**Kick-off: duplex fibre patch cord**

Data-centre operators need a short passive cord to link transceivers to patch panels. It carries two glass fibres, one for each direction, and has an LC duplex plug at each end. Technicians fit it by hand in full racks with the neighbouring links live. We expect to sell 200,000 a year. It is a cheap product, bought by the hundred, so cost weighs heavily.

**Targets**
- 10 Gbit/s at 850 nm over installed 50/125 µm multimode links up to 350 m long, with at most 0.5 dB lost per mated connection. A transmitter always meets a receiver.
- Reach of 2 m between ports; 30 g at most, since the ports carry it.
- Each head at most 14 mm wide and 12 mm high. Cabinet doors close 90 mm in front of the ports, and the cord must turn down inside them at 30 mm bend radius.
- Release of both plugs with one thumb, no tools and at most 15 N. No snagging when the cord is drawn backwards out of a bundle.
- A 44 N pull on either leg does no damage. 500 matings.
- Indoors, -10 to 60 °C. Riser flame rating for the cord, UL 94 V-0 for the connector bodies.
- Ends protected from dust. Legs can be told apart and marked.
- Packed in a flat bag, 300 by 250 mm.

**Port interface (IEC 61754-20), fixed**
- Openings 4.69 mm square, 6.25 mm apart. Plug nose 4.42 to 4.52 mm square for its first 12.1 mm.
- Latch catch 8.5 to 8.7 mm behind the nose. The port's ledge starts 3.9 to 4.1 mm above the fibre axis.
- Ferrule 1.2463 to 1.2495 mm in diameter. Its tip lies 10.4 mm ahead of the catch when free and 9.9 mm when mated, pressing with 5 to 6 N.
- Some transceivers have a rigid stub, which pushes the tip back 0.8 mm during latching.

Processes and suppliers are open.

**Design reasoning**

Positions are in mm behind the plug's nose unless stated.

## Design decisions

**1. What the port and the technician do to a plug.** Three cases size it:
- A 44 N pull on one leg while mated. The ferrule spring also pushes the plug out of the port, so latch and body joint carry 44 + 5.4 = 49.4 N.
- Latching against a rigid stub, which needs 0.8 mm of ferrule travel.
- Release on the lowest ledge, where the latch ears must sink below 3.9 mm.

**2. OM4 fibre in two 2 mm legs.** OM3 is rated for 300 m at 10 Gbit/s and OM4 for 400 m, so the 350 m link needs OM4. Legs of 3 mm would be tougher, but their 14.1 mm² at about 1.1 g/cm³ weighs 31 g over the bare 2 m, before any plug. Two 2 mm legs have 6.3 mm² and weigh about 16 g at the chosen 2.3 m. Position A at one end leads to B at the other.

**3. The ferrule floats on a spring.** A ferrule fixed at the free position cannot give way by 0.5 mm, so the latch would never catch. Fixed at the mated position, it would press with no force. So the zirconia ferrule is pressed into a brass barrel that slides.
- The barrel's cone rests on a seat in the housing. Off the seat it floats 0.15 mm each way, more than the nose's 0.11 mm in the port, so the port's sleeve does the aligning.
- A hexagon, 2.8 mm across flats in a 3.1 mm seat, limits turning to about 13 degrees each way.
- The spring is 0.35 mm stainless wire, 2.6 mm outside, with 7 active coils. Rate = Gd⁴/8D³n = 70,000 × 0.35⁴ / (8 × 2.25³ × 7) = 1.65 N/mm. From 7.8 mm free to 5.0 mm fitted it gives 4.6 N, and 5.4 N when mated.
- The rear stop comes after 1.2 mm. The spring is then 3.8 mm long, and its nine coils are solid at 3.15 mm.

**4. A plug body that splits behind the latch.** A one-piece body could not be loaded: the hexagon and the 2.6 mm spring would have to pass a 1.5 mm fibre passage. So a front housing snaps over a rear body, whose 3.5 mm square spigot closes the spring chamber. Two side keys catch in windows. They bear on about 1.23 mm², so 49.4 N gives 40 MPa. A slit in the housing's top lets the 0.43 mm side walls spread over the keys, and takes a rib that sets the rear body upright.

**5. Latch moulded with the housing, in PEI.** A separate spring latch would add 800,000 pieces a year to fit. The moulded leaf is 0.6 mm thick and 3.3 mm wide, and points at the catch so that a pull runs along it: 49.4 / (0.6 × 3.3) = 25 MPa before bending, and an estimated 40 to 48 MPa with it. Polyamide 6 is cheaper and tolerates snap strain better, but when moist it yields at 45 MPa, so one hard pull could ruin the latch. PEI yields at about 105 MPa. The rear body is of PEI too, for its keys and spigot. The price is a dearer resin and less tolerance of the snap strain, which I estimate at just under 4% once, at assembly.

**6. One slide-on clip for two latches.** One body for both fibres would save the clip, but a single bad polish would scrap both ends and the polarity could never be changed. Bare latches would leave two 2.3 mm beams, 6.25 mm apart, to press together, with open tips that snag. The polyamide clip holds two finished plugs and carries a trigger over both latch tips, overlapping them by 1.0 mm. The clip is 12.1 mm wide. It sits between lugs and barbs on the rear bodies, and slits in its underside let the legs in.

**7. The pull goes round the glass.** Clamping the jacket alone would let it stretch and load the fibre. The aramid yarn is crimped instead, between a soft aluminium sleeve and a grooved aluminium insert around which the rear body is moulded. At a groove the insert has 2.76 mm², so 44 N gives 16 MPa. A PTFE guide tube on the barrel's tail lets the buffered fibre slide back with the ferrule.

**8. Bend relief inside the door.** A slotted TPE boot, 22 mm long, spreads the bend. Heat-shrink ties crimp and jacket together as far as 52.6, and a marker ring follows, ending at 58.4 at the latest. Less the 12.1 mm in the port, plus a 30 mm bend and 2 mm for half the cord, this needs about 78 mm.

**9. Clean, marked and packed.** An LDPE cap plugs the nose recess and leaves the sprung ferrule untouched. Yellow heat-shrink marks one leg and clear the other, at both ends. The cord is coiled at about 90 mm radius and tied twice.

## Making 800,000 plugs a year

- **Housing:** injection moulded. The halves open sideways to free latch and windows, and a core from each end forms the bores. The gate scar sits in a 0.2 mm dimple, below the face that slides in the port.
- **Rear body:** moulded over the insert, with one core for the spring's bore.
- **Insert:** turned 6061-T6, with a short straight knurl on each end land against twisting.
- **Sleeve:** sawn from 3003-H14 tube, deburred, and crimped in place.
- **Barrel:** cold-headed C260 brass, reamed and nickel-plated, so that cone and hexagon come from one die.
- **Spring:** coiled with closed ends.
- **Boot, clip, cap:** injection moulded. The clip's mould opens along the plugs.
- **Marker:** cut from extruded soft PVC tube.
- **Bought:** riser-rated OM4 zipcord, domed ferrules, heat-curing epoxy, PTFE and polyolefin heat-shrink, tie wire.

## From cut cord to tied coil

1. Cut the cord, fit the split stops and part the legs.
2. Thread on markers, boots, heat-shrink, sleeves, rear bodies with their inserts, and springs.
3. Press ferrules into barrels and shrink on the guide tubes.
4. Feed the stripped fibre through wet epoxy, cure and cleave.
5. Snap on the housings, crimp the yarn and shrink the tubes.
6. Polish, inspect and measure loss.
7. Slide on the clips, then push boots and markers home.
8. Cap, coil and tie.

## Check against the brief

- **350 m at 10 Gbit/s:** met by the fibre's 400 m rating, if the installed link is OM4 too, which the buyer has yet to confirm. **0.5 dB:** to be tested.
- **Transmitter to receiver:** met, A to B.
- **Reach:** met, about 2.3 m. **Mass:** met by estimate, about 22 g.
- **Head:** met, 12.1 by 10.4 mm. **Door:** met, about 78 mm.
- **Nose, catch, ferrule, pitch:** met at 4.47, 8.6, 1.249 and 6.25 mm. The nose is held for 12.2 mm.
- **Tip position:** met, 10.4 mm free. **Force:** 5.4 N at 9.9 mm by calculation; that is only 0.4 N above the lower limit, so the springs' spread is to be tested.
- **Rigid stub:** met. Travel is 1.2 mm, or 1.1 mm with the body seam pushed shut.
- **Release height:** met by calculation at nominal sizes; the 0.09 mm to spare has still to be set against the moulding's spread. The ears stand 4.9 mm above the fibre axis and sink to 3.7 mm. A plug lifted by its 0.11 mm of play in the port brings them to 3.7 + 0.11 = 3.81 mm, against 3.9 mm for the lowest ledge. Ears 0.15 mm taller would sink only to 3.8 mm and catch, at 3.91 mm. The low ears leave 4.9 - 4.1 = 0.8 mm of hold on the highest ledge, or 0.69 mm when the plug sits low by its play, so they are to be tested in ports at both limits.
- **Thumb force:** to be tested; estimated at 10 to 12 N. PEI is stiffer than moist polyamide: each latch pushes back with about 2.6 N, which takes 8 N for the pair at the middle of the thumb pad, and the trigger's own leaf takes 2 to 4 N. A thumb set nearer the trigger's root needs more.
- **Snagging:** to be tested. The trigger covers the latch tips, but its lip is no lock, and a latch that is prised up slips past it.
- **44 N pull:** met by estimate for a straight pull in latch, keys and insert; the crimp's hold on the yarn isn't shown, and needs a pull test. With bending, the latch is estimated at 40 to 48 MPa against about 105 MPa yield in PEI; moist polyamide, at 45 MPa, would miss. The housing's snap, at just under 4% strain, and 500 bends of the latch are to be tested in PEI. A side pull of about 19 N loads the spigot as highly, so 44 N to the side would bring it to 93 to 111 MPa, about its yield: that pull is not met. Before release the spigot must be strengthened, for instance by running the metal insert forward into it as far as the spring's seat, and the sum redone.
- **500 matings, temperature, V-0 in thin walls:** to be tested. The matings are hard on the latch: at full release, 2.6 N acts about 8.7 mm from the leaf's root, and 2.6 × 8.7 / (3.3 × 0.6² / 6) = 114 MPa by a linear sum, against about 105 MPa yield in PEI. The leaf may take a set or crack, so it must become thinner or longer, and its stress under the 49.4 N be worked out afresh, before those tests. **Riser rating:** met by the bought cord.
- **Dust:** met with caps on; nothing is watertight. **Marking:** met.
- **Bag:** met, about 245 by 200 mm. A leg may bend to about 20 mm radius where it leaves its head in the pack; the cord's data sheet must allow that, or the coil be laid wider there.
- **Boot:** a hard side pull can shut its slots at about 16 mm radius, so it does not enforce 30 mm. For that its slots must be narrower or farther apart.
- **Cost:** not costed; quotes for the bought parts, moulding and assembly are needed first.

design.py (build123d, millimetres) builds the pieces and their assembly, and ends with product, the parts list, where each made piece names the folder of its shop programs. Its other words: bodies: what moves as one, the first standing still; joins: how the copies of a body hold; joints: a tree, each at 0 in the pose drawn; after: joints that move first; holds_by: the pair that keeps a setting, or hand, or load; loose: taken away before the rest moves; flexible: thin and springy; stops: copies that meet at the end of a range; followers: pushed along until they touch; springs: their two ends; cables: drawn only; order: each copy with the way it comes from, and how far; show: about six seconds of the product at work; set: formed after fitting; in_place: wound, tied or threaded where it sits; limbs: a latch, tab or flap that bends as part of its piece; yearly: how many are made in a year; spec: the ratings, loads, sizes and flows of such a product; tools: tool points with their payload.

FILE: design.py
"""LC duplex OM4 patch cord, 2.3 m, coiled as packed.
A plug's x runs from its nose back along the fibre, and its latch points to +z."""
import math

from build123d import *


# Plug face, IEC 61754-20 / TIA-604-10
NOSE, NOSE_R, PITCH = 4.47, 0.4, 6.25
RECESS_D, RECESS_L = 3.1, 3.4
CATCH_X, EAR_TOP, EAR_W = 8.6, 4.9, 4.3
ROOT_X, ROOT_TOP, ROOT_W, BEAM_W = 1.2, 3.4, 3.3, 2.3
FERRULE_D, FERRULE_L, FERRULE_BORE, FERRULE_OUT, DOME_R = 1.249, 6.5, 0.127, 4.95, 10
TIP_X, MATED = CATCH_X - 10.4, 0.5  # the ferrule's tip when free, and how far its mate pushes it back
HALF, PLAY = NOSE / 2, 0.1  # PLAY: across each moulded fit, and past each snap

# Housing and latch
SHOULDER_X, SLOT_W = 12.3, 0.6
SLOT_X = 4.0  # the slit runs on under the latch, and ends in the thick wall of the barrel's seat
HOUSING_L = SHOULDER_X - PLAY  # the spring holds the seam open
WINDOW_X, WINDOW_L, WINDOW_H, KEY_OUT = 8.8, 1.0, 1.8, 0.4
DIMPLE_X, DIMPLE_D, DIMPLE_DEPTH = 5.1, 1.0, 0.2  # the gate's scar lies in it, below the face that slides in the port
LEAF_X, LEAF_T, LEAF_ANGLE = 3.6, 0.6, 16  # the leaf points at the catch, so that a pull runs straight down it
CROTCH_X = 3.3
NUB_X, LATCH_END, LATCH_TOP = 13.3, 13.8, 6.9
LATCH_ROOT, LATCH_SWING = (5.6, 0, 3.5), 23.5  # until the beam lies on the frame: the ears sink to 3.7, and pass a port's lowest ledge even when the plug is lifted by its play
SOCKET_W, SOCKET_R = 3.6, 0.9  # takes the rear body's spigot

# Barrel, guide tube and spring
BARREL_X, BARREL_L, STROKE, FLOAT = TIP_X + FERRULE_OUT, 5.0, 1.2, 0.15  # FLOAT: a side, more than the frame has in its port
CONE_D, CONE_ANGLE, FLANGE_AF, FLANGE_L = 1.9, 30, 2.8, 2.05
SEAT_D, SEAT_L, TAIL_D, TAIL_BORE = 1.24, FERRULE_L - FERRULE_OUT, 1.6, 1.0
MOUTH_D, MOUTH_L = 1.4, 0.2  # lead-ins at both ends of the barrel, for the ferrule and for the fibre
FUNNEL_D, FUNNEL_L, BUFFER_GAP = 0.8, 0.6, 0.3  # in the ferrule's rear, and from there to the buffer
GUIDE_L, GUIDE_GRIP, GUIDE_WALL, GUIDE_TIGHT = 20, 2.0, 0.05, 0.015
SPRING_D, WIRE, COILS, SPRING_FITTED, SPRING_FREE = 2.6, 0.35, 7, 5.0, 7.8  # 4.6 N seated, 5.4 N mated
BARREL_PLACE, SPRING_X = Pos(X=BARREL_X) * Rot(X=30), BARREL_X + FLANGE_L  # two flats face the side walls
SPIGOT_X, SPRING_END = SPRING_X + STROKE, SPRING_X + SPRING_FITTED  # behind the spring the spigot is thick-walled, for side pulls

# Rear body and clip
REAR_END, CLIP_L, CLIP_WALL = 20.4, 6.0, 0.65
LUG_L, LUG_H, LUG_OUT = 1.8, 0.9, 0.5
BARB_L, BARB_H, BARB_OUT, BARB_Z = 0.8, 1.1, 0.5, -1.0
SPRING_BORE, PASSAGE_D, SLIT_W = 2.75, 1.5, 2.6
CLIP_X, POCKET = REAR_END - CLIP_L, NOSE + PLAY
CLIP_TOP = POCKET / 2 + CLIP_WALL
TRIGGER_TIP, TRIGGER_TOP, TRIGGER_W = -1.6, 7.5, 8.8
WING_X, WING_OUT = 1.6, 0.7  # the thumb pad's sides swell, and droop by as much
LIP_R, LIP_Z, LIP_H = 0.2, 6.7, 0.22  # under the trigger's tip: it presses the latches, and is a detent for a lifted latch's nub
LIP_RAMP = 35  # the lip's rear face, which lifts it off the mould's core
TRIGGER_ROOT, TRIGGER_SWING = (5.5, 0, 4.2), 26.1

# Crimp
INSERT_X, INSERT_L, INSERT_D, INSERT_CHAMFER = 16.4, 9.0, 2.8, 0.15
GROOVE_D, GROOVE_W, KEY_GROOVES = 2.4, 1.0, (0.8, 2.4)
YARN_GROOVES = tuple(INSERT_L - GROOVE_W - x for x in reversed(KEY_GROOVES))
KNURL_L, KNURL_DEPTH = KEY_GROOVES[0], 0.1  # on both end lands; the crests rise by as much as it is deep
SLEEVE_X, SLEEVE_WALL, YARN, CRIMP_END = REAR_END + 0.2, 0.3, 0.05, INSERT_X + INSERT_L
SLEEVE_D = INSERT_D + 2 * (YARN + SLEEVE_WALL)

# Heat-shrink, boot, cap and marker
SHRINK_X, SHRINK_END, SHRINK_WALL, SHRINK_TIGHT = 20.8, 52.6, 0.25, 0.08
SHRINK_GRIP_WALL = 0.15  # the same section, held wider by the crimp
BOOT_L, BOOT_D, BOOT_END_D = 22, 5.4, 3.9
BOOT_SLOTS, BOOT_SLOT_X, BOOT_SLOT_STEP, BOOT_SLOT_W, BOOT_WEB = 8, 8.8, 1.6, 0.45, 1.3
BOOT_SQUEEZE = 0.25  # its bore is stretched over the crimp, and a bead sits in each of the crimp's grooves
CAP_OUT, CAP_IN, CAP_D, CAP_FLANGE_D, CAP_FLANGE_L, CAP_PULL = 3.9, 2.4, 3.5, 4.5, 0.7, 8
CAP_BAND_D, CAP_BAND_L, CAP_BORE = RECESS_D + 0.08, 0.5, 1.35  # it plugs the nose's recess, and leaves the sprung ferrule free
MARKER_X, MARKER_L, MARKER_D, MARKER_BORE = (52.8, 54.0), 4.4, 3.5, 1.8

# Zipcord: its two ends, and the coil between them as (radius, height) every 30 degrees
CORD_D, BUFFER_D, FIBRE_D = 2.0, 0.9, 0.125
ENDS = [Pos(0, 0, CLIP_TOP), Pos(-14, 70.4, 2.7) * Rot(Z=48.5) * Rot(Y=-1)]
COIL_CENTRE, COIL_START, COIL_STEP, COIL_POINTS = Vector(122, 73), -120, 30, 200
COIL = [
    (90.5, 5.5), (87, 8), (88, 10), (93, 7), (91.5, 2.5), (87.5, 2.5), (86.5, 4.5), (89, 6), (86, 4.5), (85.5, 3.5), (86.5, 2.5), (86, 2),
    (86, 2.5), (87, 4), (87.5, 5), (92.5, 2.5), (85.5, 6), (86.5, 9.5), (93, 7.5), (93.5, 5), (90.5, 3), (91.5, 2.5), (90, 2.5), (89.5, 3.5),
    (88, 2), (90, 5.5), (91, 6), (95.5, 5), (99, 2.5), (95.5, 2.5), (91, 4.5), (91, 6.5), (88.5, 6.5), (88.5, 7.5), (87, 6.5), (87.5, 7),
    (83, 5), (85, 5), (82.5, 4.5), (82.5, 10), (92, 10), (94, 9), (98, 8), (95.5, 6), (94, 6), (101, 4)]
LEGS_X = MARKER_X[1] + MARKER_L  # where the legs leave a plug's line
SPLIT, FORK, TWIST = 171, 38, 60  # from there: to the split stop, until the legs touch, until the last pair stands on edge
BURIED_SPLIT = 206
STOP_L, STOP_WALL = 11, 0.3
TIE_R, TIE_WIRE, TIE_PITCH, TIE_TURNS, TIE_TAIL = 5.1, 1.5, 2.0, 1.67, 3.5
TIES = [(-87, 87.5, 58), (96.5, 91.8, 240)]  # angle and radius on the coil, turn about the cord


def revolved(*outline):
    """The solid of an outline of (x, diameter) turned about X."""
    return Solid.revolve(Face(Wire.make_polygon([(x, d / 2) for x, d in outline])), 360, Axis.X)


def tube(inside, wall):
    return revolved(*inside, *((x, d + 2 * wall) for x, d in reversed(inside)))


def rod(d, x0, x1):
    return Solid.make_cylinder(d / 2, x1 - x0, Plane.YZ.offset(x0))


def flange(across_flats, length):
    """A cone that runs into a hexagon: the barrel's flange, and its seat in the housing."""
    grown = CONE_D + 2 * length * math.tan(math.radians(CONE_ANGLE))
    with BuildPart() as cone:
        with BuildSketch(Plane.YZ):
            RegularPolygon(across_flats / 2, 6, major_radius=False)
        extrude(amount=length)
        add(revolved((0, 0), (0, CONE_D), (length, grown), (length, 0)), mode=Mode.INTERSECT)
    return cone.part


def on_leaf(x, depth=0):
    """A point on the top of the latch's leaf in side view, or depth under it."""
    angle = math.radians(LEAF_ANGLE)
    return x, ROOT_TOP + (x - LEAF_X) * math.tan(angle) - depth / math.cos(angle)


def make_housing():
    crotch, under_catch, over_catch = on_leaf(CROTCH_X, LEAF_T), on_leaf(CATCH_X, LEAF_T), (CATCH_X, EAR_TOP)
    foot_x, crest_x = 7.2, 8.4
    ear = under_catch, over_catch, (crest_x, EAR_TOP), on_leaf(foot_x)
    with BuildPart() as housing:
        with BuildSketch(Plane.XZ):  # ears: a ramp in front, the catch behind
            Polygon(*ear, on_leaf(foot_x, LEAF_T), align=None)
        extrude(amount=EAR_W / 2, both=True)
        with BuildSketch():  # they flare from the leaf's width
            Polygon((CATCH_X, 0), (CATCH_X, EAR_W / 2), (8.0, EAR_W / 2), (foot_x, ROOT_W / 2), (foot_x, 0), align=None)
            mirror(about=Plane.XZ)
        extrude(amount=EAR_TOP, mode=Mode.INTERSECT)
        with BuildSketch(Plane.XZ) as root:  # latch root, and the leaf that bends
            Polygon((ROOT_X, HALF), (CROTCH_X, HALF), crotch, *ear, on_leaf(LEAF_X), (ROOT_X, ROOT_TOP), align=None)
            for corner, radius in ((ROOT_X, ROOT_TOP), 0.35), (crotch, 0.5), (on_leaf(LEAF_X), 4):
                fillet(root.vertices().sort_by_distance(corner)[0], radius)
        extrude(amount=ROOT_W / 2, both=True)
        with BuildSketch(Plane.XZ) as beam:  # thumb beam, with a nub at its end
            Polygon(under_catch, (11.3, 4.6), (12.3, 5.35), (13.5, 5.8), (LATCH_END, LATCH_TOP), (NUB_X, LATCH_TOP), (NUB_X, LIP_Z - PLAY), (11.3, 5.94), over_catch, align=None)
            fillet(beam.vertices().sort_by(Axis.X)[-1], 0.15)
        extrude(amount=BEAM_W / 2, both=True)
        with BuildSketch(Plane.YZ):  # frame
            RectangleRounded(NOSE, NOSE, NOSE_R)
        extrude(amount=HOUSING_L)
        chamfer(housing.faces().sort_by(Axis.X)[0].edges(), 0.25)
        add(rod(RECESS_D, 0, RECESS_L), mode=Mode.SUBTRACT)
        with Locations(BARREL_PLACE):  # the barrel's seat
            add(flange(FLANGE_AF + 2 * FLOAT, SPIGOT_X - BARREL_X), mode=Mode.SUBTRACT)
        with BuildSketch(Plane.YZ.offset(HOUSING_L)):
            RectangleRounded(SOCKET_W, SOCKET_W, SOCKET_R)
        extrude(amount=SPIGOT_X - PLAY - HOUSING_L, mode=Mode.SUBTRACT)
        with BuildSketch():  # round-ended slit, which keys the rear body and lets the side walls spread
            SlotCenterPoint((HOUSING_L, 0), (SLOT_X + SLOT_W / 2, 0), SLOT_W)
        extrude(amount=HALF, mode=Mode.SUBTRACT)
        with Locations((WINDOW_X + WINDOW_L / 2, 0, 0)):
            Box(WINDOW_L, NOSE, WINDOW_H, mode=Mode.SUBTRACT)
        with Locations((DIMPLE_X, -HALF, 0), (DIMPLE_X, HALF, 0)):
            Cylinder(DIMPLE_D / 2, 2 * DIMPLE_DEPTH, rotation=(90, 0, 0), mode=Mode.SUBTRACT)
    return housing.part


def rear_bore(start):
    """The spring's bore in the rear body, and the drafted passage from its seat on into the insert."""
    seat, insert = SPRING_END - SHOULDER_X, INSERT_X - SHOULDER_X
    return revolved((start, 0), (start, SPRING_BORE), (seat, SPRING_BORE), (seat, PASSAGE_D + 0.15), (insert, PASSAGE_D), (insert + 2, PASSAGE_D), (insert + 2, 0))


def make_rear_body():
    """Its origin is the shoulder that faces the housing."""
    length, front, spigot_w = REAR_END - SHOULDER_X, SPIGOT_X - SHOULDER_X, SOCKET_W - PLAY
    catch, reach = WINDOW_X + WINDOW_L - SHOULDER_X, SOCKET_W / 2 + KEY_OUT
    key_foot, key_z, barb_x = catch - WINDOW_L + PLAY, (WINDOW_H - PLAY) / 2, length - BARB_L
    with BuildPart() as body:
        with BuildSketch():  # keys that snap into the windows
            Polygon((catch, reach), (catch - 0.2, reach), (key_foot, spigot_w / 2), (key_foot, 0), (catch, 0), align=None)
            mirror(about=Plane.XZ)
        extrude(amount=key_z, both=True)
        with BuildSketch(Plane.YZ):  # lower toward the housing's floor, where its walls give less
            Polygon((0, -key_z), (reach - 0.15, -key_z), (reach, 0), (reach, key_z), (0, key_z), align=None)
            mirror(about=Plane.YZ)
        extrude(amount=front, mode=Mode.INTERSECT)
        with BuildSketch(Plane.YZ):
            RectangleRounded(NOSE, NOSE, NOSE_R)
        extrude(amount=length)
        with BuildSketch(Plane.YZ):  # spigot, whose end is the barrel's rear stop, with a rib in the housing's slit
            RectangleRounded(spigot_w, spigot_w, SOCKET_R)
            Rectangle(SLOT_W - PLAY, HALF - 0.2, align=(Align.CENTER, Align.MIN))
        extrude(amount=front)
        with BuildSketch(Plane.YZ.offset(CLIP_X - SHOULDER_X)):  # lugs and the bar under them: the clip's front stop
            Polygon((0, -HALF - LUG_OUT), (HALF, -HALF - LUG_OUT), (HALF + LUG_OUT, -HALF), (HALF + LUG_OUT, LUG_H / 2 - HALF),
                    (HALF, LUG_H - HALF), (0, LUG_H - HALF), align=None)
            mirror(about=Plane.YZ)
        extrude(amount=-LUG_L)
        with BuildSketch(Plane.XY.offset(BARB_Z)):  # barbs that keep the clip on
            Polygon((length, HALF), (barb_x + 0.1, HALF + BARB_OUT), (barb_x, HALF + BARB_OUT), (barb_x, 0), (length, 0), align=None)
            mirror(about=Plane.XZ)
        extrude(amount=BARB_H / 2, both=True)
        add(rear_bore(front), mode=Mode.SUBTRACT)
        with Locations((INSERT_X - SHOULDER_X, 0, 0)):
            add([make_insert(), rod(PASSAGE_D, 0, INSERT_L)], mode=Mode.SUBTRACT)
    return body.part


def make_insert():  # either way round: two grooves and a straight knurl key one end in the rear body, and take the yarn at the other
    with BuildPart() as insert:
        add(rod(INSERT_D, 0, INSERT_L))
        chamfer(insert.edges().filter_by(GeomType.CIRCLE), INSERT_CHAMFER)
        with Locations(*((x, 0, 0) for x in KEY_GROOVES + YARN_GROOVES)):
            add(tube([(0, GROOVE_D), (GROOVE_W, GROOVE_D)], 1), mode=Mode.SUBTRACT)
        add(rod(PASSAGE_D, 0, INSERT_L), mode=Mode.SUBTRACT)
    return insert.part


def crimped(start, over=0):
    """The sleeve's bore on the yarn, or a layer over it, from start to its end as (x, diameter): beads are pressed into the insert's grooves."""
    land, floor = INSERT_D + 2 * (YARN + over), GROOVE_D + 2 * over
    bead = [(0, land), (0.3, floor), (GROOVE_W - 0.3, floor), (GROOVE_W, land)]
    beads = [(INSERT_X - start + groove + x, d) for groove in YARN_GROOVES for x, d in bead]
    return [(0, land), *beads, (CRIMP_END - start, land)]


def make_sleeve():  # as crimped
    with BuildPart() as sleeve:
        add(tube(crimped(SLEEVE_X), SLEEVE_WALL))
    return sleeve.part


def make_barrel():
    with BuildPart() as barrel:
        add([flange(FLANGE_AF, FLANGE_L), rod(TAIL_D, FLANGE_L, BARREL_L)])
        add(revolved((0, 0), (0, MOUTH_D), (MOUTH_L, SEAT_D), (SEAT_L, SEAT_D), (SEAT_L, TAIL_BORE),
                     (BARREL_L - MOUTH_L, TAIL_BORE), (BARREL_L, MOUTH_D), (BARREL_L, 0)), mode=Mode.SUBTRACT)
    return barrel.part


def make_ferrule():  # the tip is domed for physical contact; the rear has a lead-in, and a funnel for the fibre
    with BuildPart() as ferrule:
        add(revolved((0, FERRULE_BORE), (0, 0.75), (0.4, FERRULE_D), (FERRULE_L - 0.2, FERRULE_D), (FERRULE_L, FERRULE_D - 0.1),
                     (FERRULE_L, FUNNEL_D), (FERRULE_L - FUNNEL_L, FERRULE_BORE)))
        with Locations((DOME_R, 0, 0)):
            Sphere(DOME_R, rotation=(0, 90, 0), mode=Mode.INTERSECT)
    return ferrule.part


def make_epoxy():  # bonds the glass in the ferrule and the buffer in the barrel
    with BuildPart() as epoxy:
        add(revolved((SEAT_L - FUNNEL_L, FERRULE_BORE), (SEAT_L, FUNNEL_D), (SEAT_L, TAIL_BORE), (BARREL_L - MOUTH_L, TAIL_BORE), (BARREL_L, MOUTH_D),
                     (BARREL_L, BUFFER_D), (SEAT_L + BUFFER_GAP, BUFFER_D), (SEAT_L + BUFFER_GAP, FERRULE_BORE)))
    return epoxy.part


def shrunk(length, grip, grip_wall, neck, bore, wall):
    """A tube that is shrunk on the outline grip, and necks down to its bore behind it."""
    tail = [(grip[-1][0] + neck, bore), (length, bore)]
    outside = [(x, d + 2 * grip_wall) for x, d in grip] + [(x, d + 2 * wall) for x, d in tail]
    with BuildPart() as sleeve:
        add(revolved(*grip, *tail, *reversed(outside)))
    return sleeve.part


def make_guide_tube():
    return shrunk(GUIDE_L, [(x, TAIL_D - GUIDE_TIGHT) for x in (0, GUIDE_GRIP)], GUIDE_WALL, 0.6, TAIL_BORE, GUIDE_WALL)


def make_shrink_tube():  # shrunk on sleeve and jacket, which it ties together
    return shrunk(SHRINK_END - SHRINK_X, crimped(SHRINK_X, SLEEVE_WALL - SHRINK_TIGHT / 2), SHRINK_GRIP_WALL, 1.5, CORD_D - SHRINK_TIGHT, SHRINK_WALL)


def make_spring():
    with BuildPart() as spring:
        with BuildSketch():
            Circle(SPRING_D / 2)
            Circle(SPRING_D / 2 - WIRE, mode=Mode.SUBTRACT)
        extrude(amount=SPRING_FITTED)
    return spring.part


def boot_bore():
    mouth, *grip = crimped(REAR_END, SLEEVE_WALL + SHRINK_GRIP_WALL - BOOT_SQUEEZE / 2)
    return [(0, mouth[1] + BOOT_SQUEEZE), *grip, (7.4, 2.9), (BOOT_L, 2.5)]


def make_boot():
    with BuildPart() as boot:
        add(revolved(*boot_bore(), (BOOT_L, BOOT_END_D), (0, BOOT_D)))
        fillet(boot.edges().group_by(Axis.X)[-1].sort_by(SortBy.LENGTH)[-1], 0.3)
        for k in range(BOOT_SLOTS):  # pairs of slots, at the sides and at top and bottom in turn
            with Locations(Plane.YZ.offset(BOOT_SLOT_X + k * BOOT_SLOT_STEP)), PolarLocations(BOOT_WEB / 2, 2, start_angle=90 * k):
                Box(BOOT_D / 2, BOOT_D, BOOT_SLOT_W, align=(Align.MIN, Align.CENTER, Align.CENTER), mode=Mode.SUBTRACT)
    return boot.part


def trigger_back():
    """The trigger's outer face in side view, from its tip to its root."""
    with BuildLine() as back:
        pad = ThreePointArc((TRIGGER_TIP, TRIGGER_TOP), (2.0, 7.1), (4.5, 6.3))
        knee = TangentArc(pad @ 1, (5.45, 5.2), tangent=pad % 1)
        Line(knee @ 1, (CLIP_L, CLIP_TOP))
    return back.line


def trigger_plan():
    """The trigger from above: a thumb pad that swells between tip and knee."""
    end = TRIGGER_W / 2
    with BuildSketch() as plan:
        with BuildLine():
            side = ThreePointArc((TRIGGER_TIP, end), (WING_X, end + WING_OUT), (2 * WING_X - TRIGGER_TIP, end))
            Polyline(side @ 1, (CLIP_L, end), (CLIP_L, 0), (TRIGGER_TIP, 0), side @ 0)
        make_face()
        mirror(about=Plane.XZ)
    return plan.sketch


def winged(side_view):
    """A side view drawn across the trigger's width, and on down its two wings."""
    edge = Plane.XZ.offset(TRIGGER_W / 2) * side_view
    wing = extrude(edge, amount=4 * WING_OUT, dir=(0, -1, -1))
    return extrude(edge, amount=TRIGGER_W, dir=(0, 1, 0)) + wing + mirror(wing, about=Plane.XZ)


def trigger_side():
    """The trigger in side view: a leaf that thins toward its tip, so that it bends all along."""
    lip_x, ramp_l = TRIGGER_TIP + LIP_R, LIP_H / math.tan(math.radians(LIP_RAMP))
    with BuildSketch() as side:
        with BuildLine():
            add(trigger_back())
            foot = Polyline((CLIP_L, CLIP_TOP), (CLIP_L, POCKET / 2), (5.0, POCKET / 2), (5.0, CLIP_TOP))
            blend = TangentArc(foot @ 1, (5.4, 3.45), tangent=(1, 0))
            leaf = Line(blend @ 1, (5.01, 5.1))
            knee = TangentArc(leaf @ 1, (4.32, 5.89), tangent=leaf % 1)
            pad = ThreePointArc(knee @ 1, (2.3, 6.61), (0.5, LIP_Z + LIP_H))
            ramp = Polyline(pad @ 1, (lip_x + ramp_l, LIP_Z + LIP_H), (lip_x, LIP_Z))
            lip = RadiusArc(ramp @ 1, (TRIGGER_TIP, LIP_Z + LIP_R), LIP_R)
            Line(lip @ 1, (TRIGGER_TIP, TRIGGER_TOP))
        make_face()
        fillet(side.vertices().sort_by(Axis.Y)[-1], LIP_R)
    return side.sketch

def make_clip():
    """Its origin is the middle of its front face."""
    trigger = winged(trigger_side()) & extrude(trigger_plan(), amount=2 * TRIGGER_TOP)
    with BuildPart() as clip:
        with BuildSketch(Plane.YZ) as yoke:  # two pockets, slit below to pass the cord
            Rectangle(PITCH + 2 * CLIP_TOP, 2 * CLIP_TOP)
            fillet(yoke.vertices().group_by(Axis.Y)[0], 1.4)
            fillet(yoke.vertices().group_by(Axis.Y)[-1], 0.9)
            with GridLocations(PITCH, 0, 2, 1):
                RectangleRounded(POCKET, POCKET, NOSE_R, mode=Mode.SUBTRACT)
                Rectangle(SLIT_W, CLIP_TOP, align=(Align.CENTER, Align.MAX), mode=Mode.SUBTRACT)
        extrude(amount=CLIP_L)
        with Locations((CLIP_L, 0, BARB_Z)):  # notches for the barbs, in both walls and the web between the plugs
            Box(2 * (BARB_L + PLAY), PITCH + 2 * CLIP_TOP, BARB_H + PLAY, mode=Mode.SUBTRACT)
        add(trigger)
    return clip.part

def make_cap():
    """Its origin is the shoulder that meets the plug's nose."""
    neck, floor = CAP_FLANGE_L - CAP_OUT, TIP_X - 0.8
    with BuildPart() as cap:
        add(revolved((-CAP_OUT, 0), (-CAP_OUT, CAP_FLANGE_D), (neck, CAP_FLANGE_D), (neck, CAP_D + 0.1), (0, CAP_D),
                     (0, CAP_BAND_D), (CAP_BAND_L, CAP_BAND_D), (2 * CAP_BAND_L, RECESS_D - PLAY), (CAP_IN, RECESS_D - 2 * PLAY),
                     (CAP_IN, CAP_BORE + 0.3), (CAP_IN - 0.3, CAP_BORE), (floor, CAP_BORE), (floor, 0)))
        rims = cap.edges().filter_by(GeomType.CIRCLE).group_by(Axis.X)
        fillet([*rims[0], rims[1].sort_by(SortBy.RADIUS)[0]], 0.3)
    return cap.part


def make_marker():  # soft, and a little smaller than the jacket that it grips
    with BuildPart() as marker:
        with BuildSketch(Plane.YZ):
            Circle(MARKER_D / 2)
            Circle(MARKER_BORE / 2, mode=Mode.SUBTRACT)
        extrude(amount=MARKER_L)
    return marker.part


def make_split_stop():  # shrunk round both legs
    with BuildPart() as stop:
        with BuildSketch(Plane.YZ):
            SlotCenterToCenter(CORD_D, CORD_D + 2 * STOP_WALL)
            SlotCenterToCenter(CORD_D, CORD_D, mode=Mode.SUBTRACT)
        extrude(amount=STOP_L / 2, both=True)
    return stop.part


def make_tie():  # wound round the coil, and held so by its soft core; one end runs out straight
    length = TIE_PITCH * TIE_TURNS
    with BuildPart() as tie:
        with BuildLine():
            coil = Helix(TIE_PITCH, length, TIE_R, center=(-length / 2, 0, 0), direction=(1, 0, 0), lefthand=True)
        with BuildSketch(Plane(coil @ 0, z_dir=coil % 0)):
            Circle(TIE_WIRE / 2)
        sweep(is_frenet=True)
        extrude(tie.faces().filter_by(GeomType.PLANE).sort_by(Axis.X)[-1], amount=TIE_TAIL)
    return tie.part


def at(place, x, y=0, z=0):
    return (place * Pos(x, y, z)).position


def way(place, x, y=0, z=0):
    return at(place, x, y, z) - place.position


def on_coil(angle, radius, height):
    return COIL_CENTRE + Vector(radius, 0, height).rotate(Axis.Z, angle)


ROUTE = Spline(at(ENDS[0], LEGS_X), *(on_coil(COIL_START + k * COIL_STEP, *row) for k, row in enumerate(COIL)), at(ENDS[1], LEGS_X),
               tangents=(way(ENDS[0], 1), way(ENDS[1], -1)), tangent_scalars=(1, 1))
ROUTE_L = ROUTE.length


def on_cord(s):
    """The zipcord's place s along it: x is its heading, y the way from leg 1 to leg 2."""
    heading, twist = ROUTE % (s / ROUTE_L), 90 * min(s / SPLIT, (ROUTE_L - s) / TWIST, 1)
    return Plane(ROUTE @ (s / ROUTE_L), x_dir=heading, z_dir=heading.cross(Vector(0, 0, 1).cross(heading))).location * Rot(X=twist)


def leg(n):
    """Leg n through the coil, as (point, heading)."""
    points = []
    for s in (ROUTE_L * k / COIL_POINTS for k in range(COIL_POINTS + 1)):
        apart = CORD_D + (PITCH - CORD_D) * math.cos(math.pi / 2 * min(s, ROUTE_L - s, FORK) / FORK) ** 2
        points.append(at(on_cord(s), 0, apart * (n - 1.5)))
    return [(here, (after - before).normalized()) for before, here, after in zip(points, points[1:], points[2:])]


# Plugs 1 and 3 end leg 1, plugs 2 and 4 leg 2: position A at one end leads to B at the other.
PLUGS = [end * Pos(0, side * PITCH / 2, 0) for end, sides in zip(ENDS, ((-1, 1), (1, -1))) for side in sides]
LEGS = {n: leg(n) for n in (1, 2)}
TIE_PLACES = [Pos(on_coil(angle, radius, TIE_R + TIE_WIRE / 2)) * Rot(Z=angle + 90) * Rot(X=turn) for angle, radius, turn in TIES]

if __name__ == "__main__":
    housing, rear_body, insert, sleeve, barrel, ferrule = make_housing(), make_rear_body(), make_insert(), make_sleeve(), make_barrel(), make_ferrule()
    guide_tube, shrink_tube, spring, boot, clip, cap = make_guide_tube(), make_shrink_tube(), make_spring(), make_boot(), make_clip(), make_cap()
    epoxy, marker, split_stop, tie = make_epoxy(), make_marker(), make_split_stop(), make_tie()
    assembly = Compound(children=[
        *[plug * housing for plug in PLUGS],  # Housing
        *[plug * Pos(X=SHOULDER_X) * rear_body for plug in PLUGS],  # Rear body
        *[plug * Pos(X=INSERT_X) * insert for plug in PLUGS],  # Crimp insert
        *[plug * Pos(X=SLEEVE_X) * sleeve for plug in PLUGS],  # Crimp sleeve
        *[plug * BARREL_PLACE * barrel for plug in PLUGS],  # Barrel
        *[plug * Pos(X=TIP_X) * ferrule for plug in PLUGS],  # Ferrule
        *[plug * Pos(X=BARREL_X) * epoxy for plug in PLUGS],  # Epoxy
        *[plug * Pos(X=BARREL_X + BARREL_L - GUIDE_GRIP) * guide_tube for plug in PLUGS],  # Guide tube
        *[plug * Pos(X=SPRING_X) * Rot(Y=90) * spring for plug in PLUGS],  # Spring
        *[plug * Pos(X=SHRINK_X) * shrink_tube for plug in PLUGS[::2]],  # Yellow shrink tube
        *[plug * Pos(X=SHRINK_X) * shrink_tube for plug in PLUGS[1::2]],  # Clear shrink tube
        *[plug * Pos(X=REAR_END) * boot for plug in PLUGS],  # Boot
        *[plug * cap for plug in PLUGS],  # Dust cap
        *[plug * Pos(X=x) * marker for plug, x in zip(PLUGS, MARKER_X * 2)],  # Marker ring
        *[end * Pos(X=CLIP_X) * clip for end in ENDS],  # Clip
        on_cord(ROUTE_L - SPLIT) * split_stop,  # Split stop-1
        on_cord(BURIED_SPLIT) * split_stop,  # Split stop-2
        *[place * tie for place in TIE_PLACES],  # Tie
    ])


def strand(n, d, finish, x, bodies):
    """One layer of leg n, from x in the plug at one end to x in the plug at the other."""
    stops = SHRINK_END, MARKER_X[n - 1] + MARKER_L / 2, LEGS_X
    first, last = ([[body, at(plug, x), way(plug, sign)], *(["cord", at(plug, stop), way(plug, sign)] for stop in stops)]
                   for body, plug, sign in zip(bodies, PLUGS[n - 1::2], (1, -1)))
    return {"d": d, "finish": finish, "through": [*first, *(["cord", *place] for place in LEGS[n]), *reversed(last)]}


def plug_steps(n, plug):
    front, rear = way(plug, -1), way(plug, 1)
    return [{"put": [f"Crimp insert-{n}"], "from": rear, "travel": 15},
            {"put": [f"Rear body-{n}"], "from": front, "travel": 10},
            {"put": [f"Spring-{n}"], "from": front, "travel": 10},
            {"group": f"ferrule {n}", "steps": [{"put": [f"Barrel-{n}"]}, {"put": [f"Ferrule-{n}"], "from": front, "travel": 5},
                                                {"put": [f"Guide tube-{n}"], "from": rear, "travel": 5}]},
            {"put": [f"@ferrule {n}"], "from": front, "travel": 25},
            {"put": [f"Epoxy-{n}"], "in_place": "poured"},
            {"put": [f"Housing-{n}"], "from": front, "travel": 16},
            {"put": [f"Crimp sleeve-{n}"], "from": rear, "travel": 8},
            {"put": [SHRINKS[n]], "from": rear, "travel": 8}]


BEIGE = "#a39c86 plastic"
SHRINK_STOCK = "ultra-thin single-wall polyolefin heat-shrink tube 3.9/1.75, recovered wall 0.25"
SHRINKS = {1: "Yellow shrink tube-1", 2: "Clear shrink tube-1", 3: "Yellow shrink tube-2", 4: "Clear shrink tube-2"}
EACH, PAIRS = list(enumerate(PLUGS, 1)), list(enumerate(ENDS, 1))
product = {
    "name": "LC duplex OM4 fibre patch cord",
    "yearly": 200000,
    "pieces": {
        "Housing": {"folder": "housing", "material": "PEI", "finish": BEIGE},
        "Rear body": {"folder": "rear_body", "material": "PEI", "finish": BEIGE},
        "Crimp insert": {"folder": "crimp_insert", "material": "aluminium 6061-T6", "finish": "aluminium"},
        "Crimp sleeve": {"folder": "crimp_sleeve", "material": "aluminium 3003-H14", "finish": "aluminium", "set": True},
        "Barrel": {"folder": "barrel", "material": "brass C260", "finish": "nickel"},
        "Spring": {"folder": "spring", "material": "stainless steel 304", "finish": "stainless steel"},
        "Boot": {"folder": "boot", "material": "TPE", "finish": "#e4e0d6 plastic"},
        "Clip": {"folder": "clip", "material": "PA6 V0", "finish": BEIGE},
        "Dust cap": {"folder": "dust_cap", "material": "LDPE", "finish": "#efedeb plastic"},
        "Marker ring": {"folder": "marker_ring", "material": "PVC", "finish": "#d3e0e2 plastic"},  # a soft grade
        "Ferrule": {"bought": "LC ferrule 1.249 x 6.5, multimode bore 0.127, pre-domed R10", "material": "zirconia ceramic", "finish": "white ceramic", "grams": 0.05},
        "Epoxy": {"bought": "heat-curing epoxy resin for fibre optics, 1 mg", "material": "resin", "finish": "#a5622a plastic", "grams": 0.001},
        "Guide tube": {"bought": "thin-wall PTFE heat-shrink tube 2/1", "material": "PTFE", "finish": "white plastic", "flexible": True},
        "Yellow shrink tube": {"bought": f"{SHRINK_STOCK}, yellow", "material": "LDPE", "finish": "#d9b633 plastic", "flexible": True},
        "Clear shrink tube": {"bought": f"{SHRINK_STOCK}, milky", "material": "LDPE", "finish": "#cfdadb plastic", "flexible": True},
        "Split stop": {"bought": "polyolefin heat-shrink tube 4/2, black", "material": "LDPE", "finish": "black plastic", "flexible": True},
        "Tie": {"bought": "PVC-coated tie wire 1.5, soft steel core 0.7", "material": "PVC", "finish": "black plastic", "grams": 0.3, "flexible": True},
    },
    "bodies": {"cord": [], **{f"ferrule {n}": [f"Barrel-{n}", f"Ferrule-{n}", f"Epoxy-{n}", f"Guide tube-{n}"] for n, _ in EACH},
               **{f"cap {n}": [f"Dust cap-{n}"] for n, _ in EACH}},
    "joins": [join for n, _ in EACH for join in (
        [f"Rear body-{n}", f"Crimp insert-{n}", "overmould"], [f"Housing-{n}", f"Rear body-{n}", "snap"],
        [f"Ferrule-{n}", f"Barrel-{n}", "press"], [f"Guide tube-{n}", f"Barrel-{n}", "press"],
        [f"Epoxy-{n}", f"Ferrule-{n}", "glue"], [f"Epoxy-{n}", f"Barrel-{n}", "glue"],
        [f"Crimp sleeve-{n}", f"Crimp insert-{n}", "crimp"], [SHRINKS[n], f"Crimp sleeve-{n}", "press"],
        [f"Boot-{n}", SHRINKS[n], "press"], [f"Clip-{(n + 1) // 2}", f"Rear body-{n}", "snap"])],
    "joints": [joint for n, plug in EACH for joint in (
        {"name": f"float {n}", "type": "slide", "on": "cord", "moves": f"ferrule {n}", "at": at(plug, BARREL_X), "axis": way(plug, 1),
         "range": [0, STROKE], "after": {f"uncap {n}": CAP_PULL}},
        {"name": f"uncap {n}", "type": "slide", "on": "cord", "moves": f"cap {n}", "at": at(plug, 0), "axis": way(plug, -1),
         "range": [0, CAP_PULL], "loose": True, "holds_by": [f"Dust cap-{n}", f"Housing-{n}"]})],
    "stops": [stop for n, _ in EACH for stop in (
        {"joint": f"float {n}", "at": 0, "between": [f"Barrel-{n}", f"Housing-{n}"]},
        {"joint": f"float {n}", "at": STROKE, "between": [f"Barrel-{n}", f"Rear body-{n}"]},
        {"joint": f"latch {n}", "at": LATCH_SWING, "between": [f"latch {n}", f"Housing-{n}"]})],
    "springs": [{"copy": f"Spring-{n}", "from": ["cord", at(plug, SPRING_END)], "to": [f"ferrule {n}", at(plug, SPRING_X)]} for n, plug in EACH],
    "limbs": [*({"name": f"latch {n}", "of": f"Housing-{n}", "box": [[LATCH_ROOT[0], -HALF, HALF + 0.2], [LATCH_END + 1, HALF, LATCH_TOP + 1]],
                 "at": at(plug, *LATCH_ROOT), "axis": way(plug, 0, 1), "range": [0, LATCH_SWING]} for n, plug in EACH),
              *({"name": f"trigger {n}", "of": f"Clip-{n}", "box": [[TRIGGER_TIP - 1, -PITCH, TRIGGER_ROOT[2]], [CLIP_L + 1, PITCH, TRIGGER_TOP + 1]],
                 "at": at(end * Pos(X=CLIP_X), *TRIGGER_ROOT), "axis": way(end, 0, -1), "range": [0, TRIGGER_SWING]} for n, end in PAIRS)],
    "followers": [{"joint": f"latch {n}", "between": [f"latch {n}", f"trigger {(n + 1) // 2}"], "toward": -1} for n, _ in EACH],
    # Bought 2 x 4 OFNR riser zipcord, OM4 50/125: the jacket and its yarn end at the crimps, the buffer in the barrels, the glass at the ferrules' tips.
    # The yarn and the web between the legs are not drawn
    "cables": [cable for n, buffer in ((1, "blue plastic"), (2, "white plastic")) for cable in (
        strand(n, CORD_D, "#55c6c6 plastic", CRIMP_END, ("cord", "cord")),
        strand(n, BUFFER_D, buffer, BARREL_X + SEAT_L + BUFFER_GAP, (f"ferrule {n}", f"ferrule {n + 2}")),
        strand(n, FIBRE_D, "glass", TIP_X, (f"ferrule {n}", f"ferrule {n + 2}")))],
    # Each rear body is moulded on its insert beforehand; all from marker to spring is threaded on the leg first, and only slid home here
    # The fibre is fed through the wet epoxy, cured at 100 C and cleaved; the plug is polished flush on its dome before the clip goes on
    "order": [{"put": ["Split stop-1", "Split stop-2"], "in_place": "threaded"},
              *(step for n, plug in EACH for step in plug_steps(n, plug)),
              *({"put": [f"Clip-{n}"], "from": way(end, 1), "travel": 40} for n, end in PAIRS),
              *({"put": [f"{piece}-{n}"], "from": way(plug, sign), "travel": travel}
                for piece, sign, travel in (("Boot", 1, 35), ("Marker ring", 1, 8), ("Dust cap", -1, CAP_PULL)) for n, plug in EACH),
              {"put": ["Tie-1", "Tie-2"], "in_place": "wound"}],
    "show": [{"move": {f"uncap {n}": CAP_PULL for n, _ in EACH}, "seconds": 1},
             {"move": {f"float {n}": MATED for n, _ in EACH}, "seconds": 0.8},
             {"move": {f"trigger {n}": TRIGGER_SWING for n, _ in PAIRS}, "seconds": 1.2},
             {"move": {f"float {n}": 0 for n, _ in EACH}, "seconds": 0.8},
             {"move": {f"trigger {n}": 0 for n, _ in PAIRS}, "seconds": 1.2},
             {"move": {f"uncap {n}": 0 for n, _ in EACH}, "seconds": 1}],
    "spec": {"mates": [["Housing-1", "LC duplex plug"], ["Housing-3", "LC duplex plug"]],
             "swap": {"pull": [1, 0, 0], "grip": "Clip-1", "release": "trigger 1", "tools": False},
             "work": [{"drive": "trigger 1", "by": "finger", "out": "latch 1", "travel": 23}],
             "loads": [{"on": "Crimp insert-1", "newtons": 44, "way": [1, 0, 0], "at": at(PLUGS[0], CRIMP_END)}]},
}
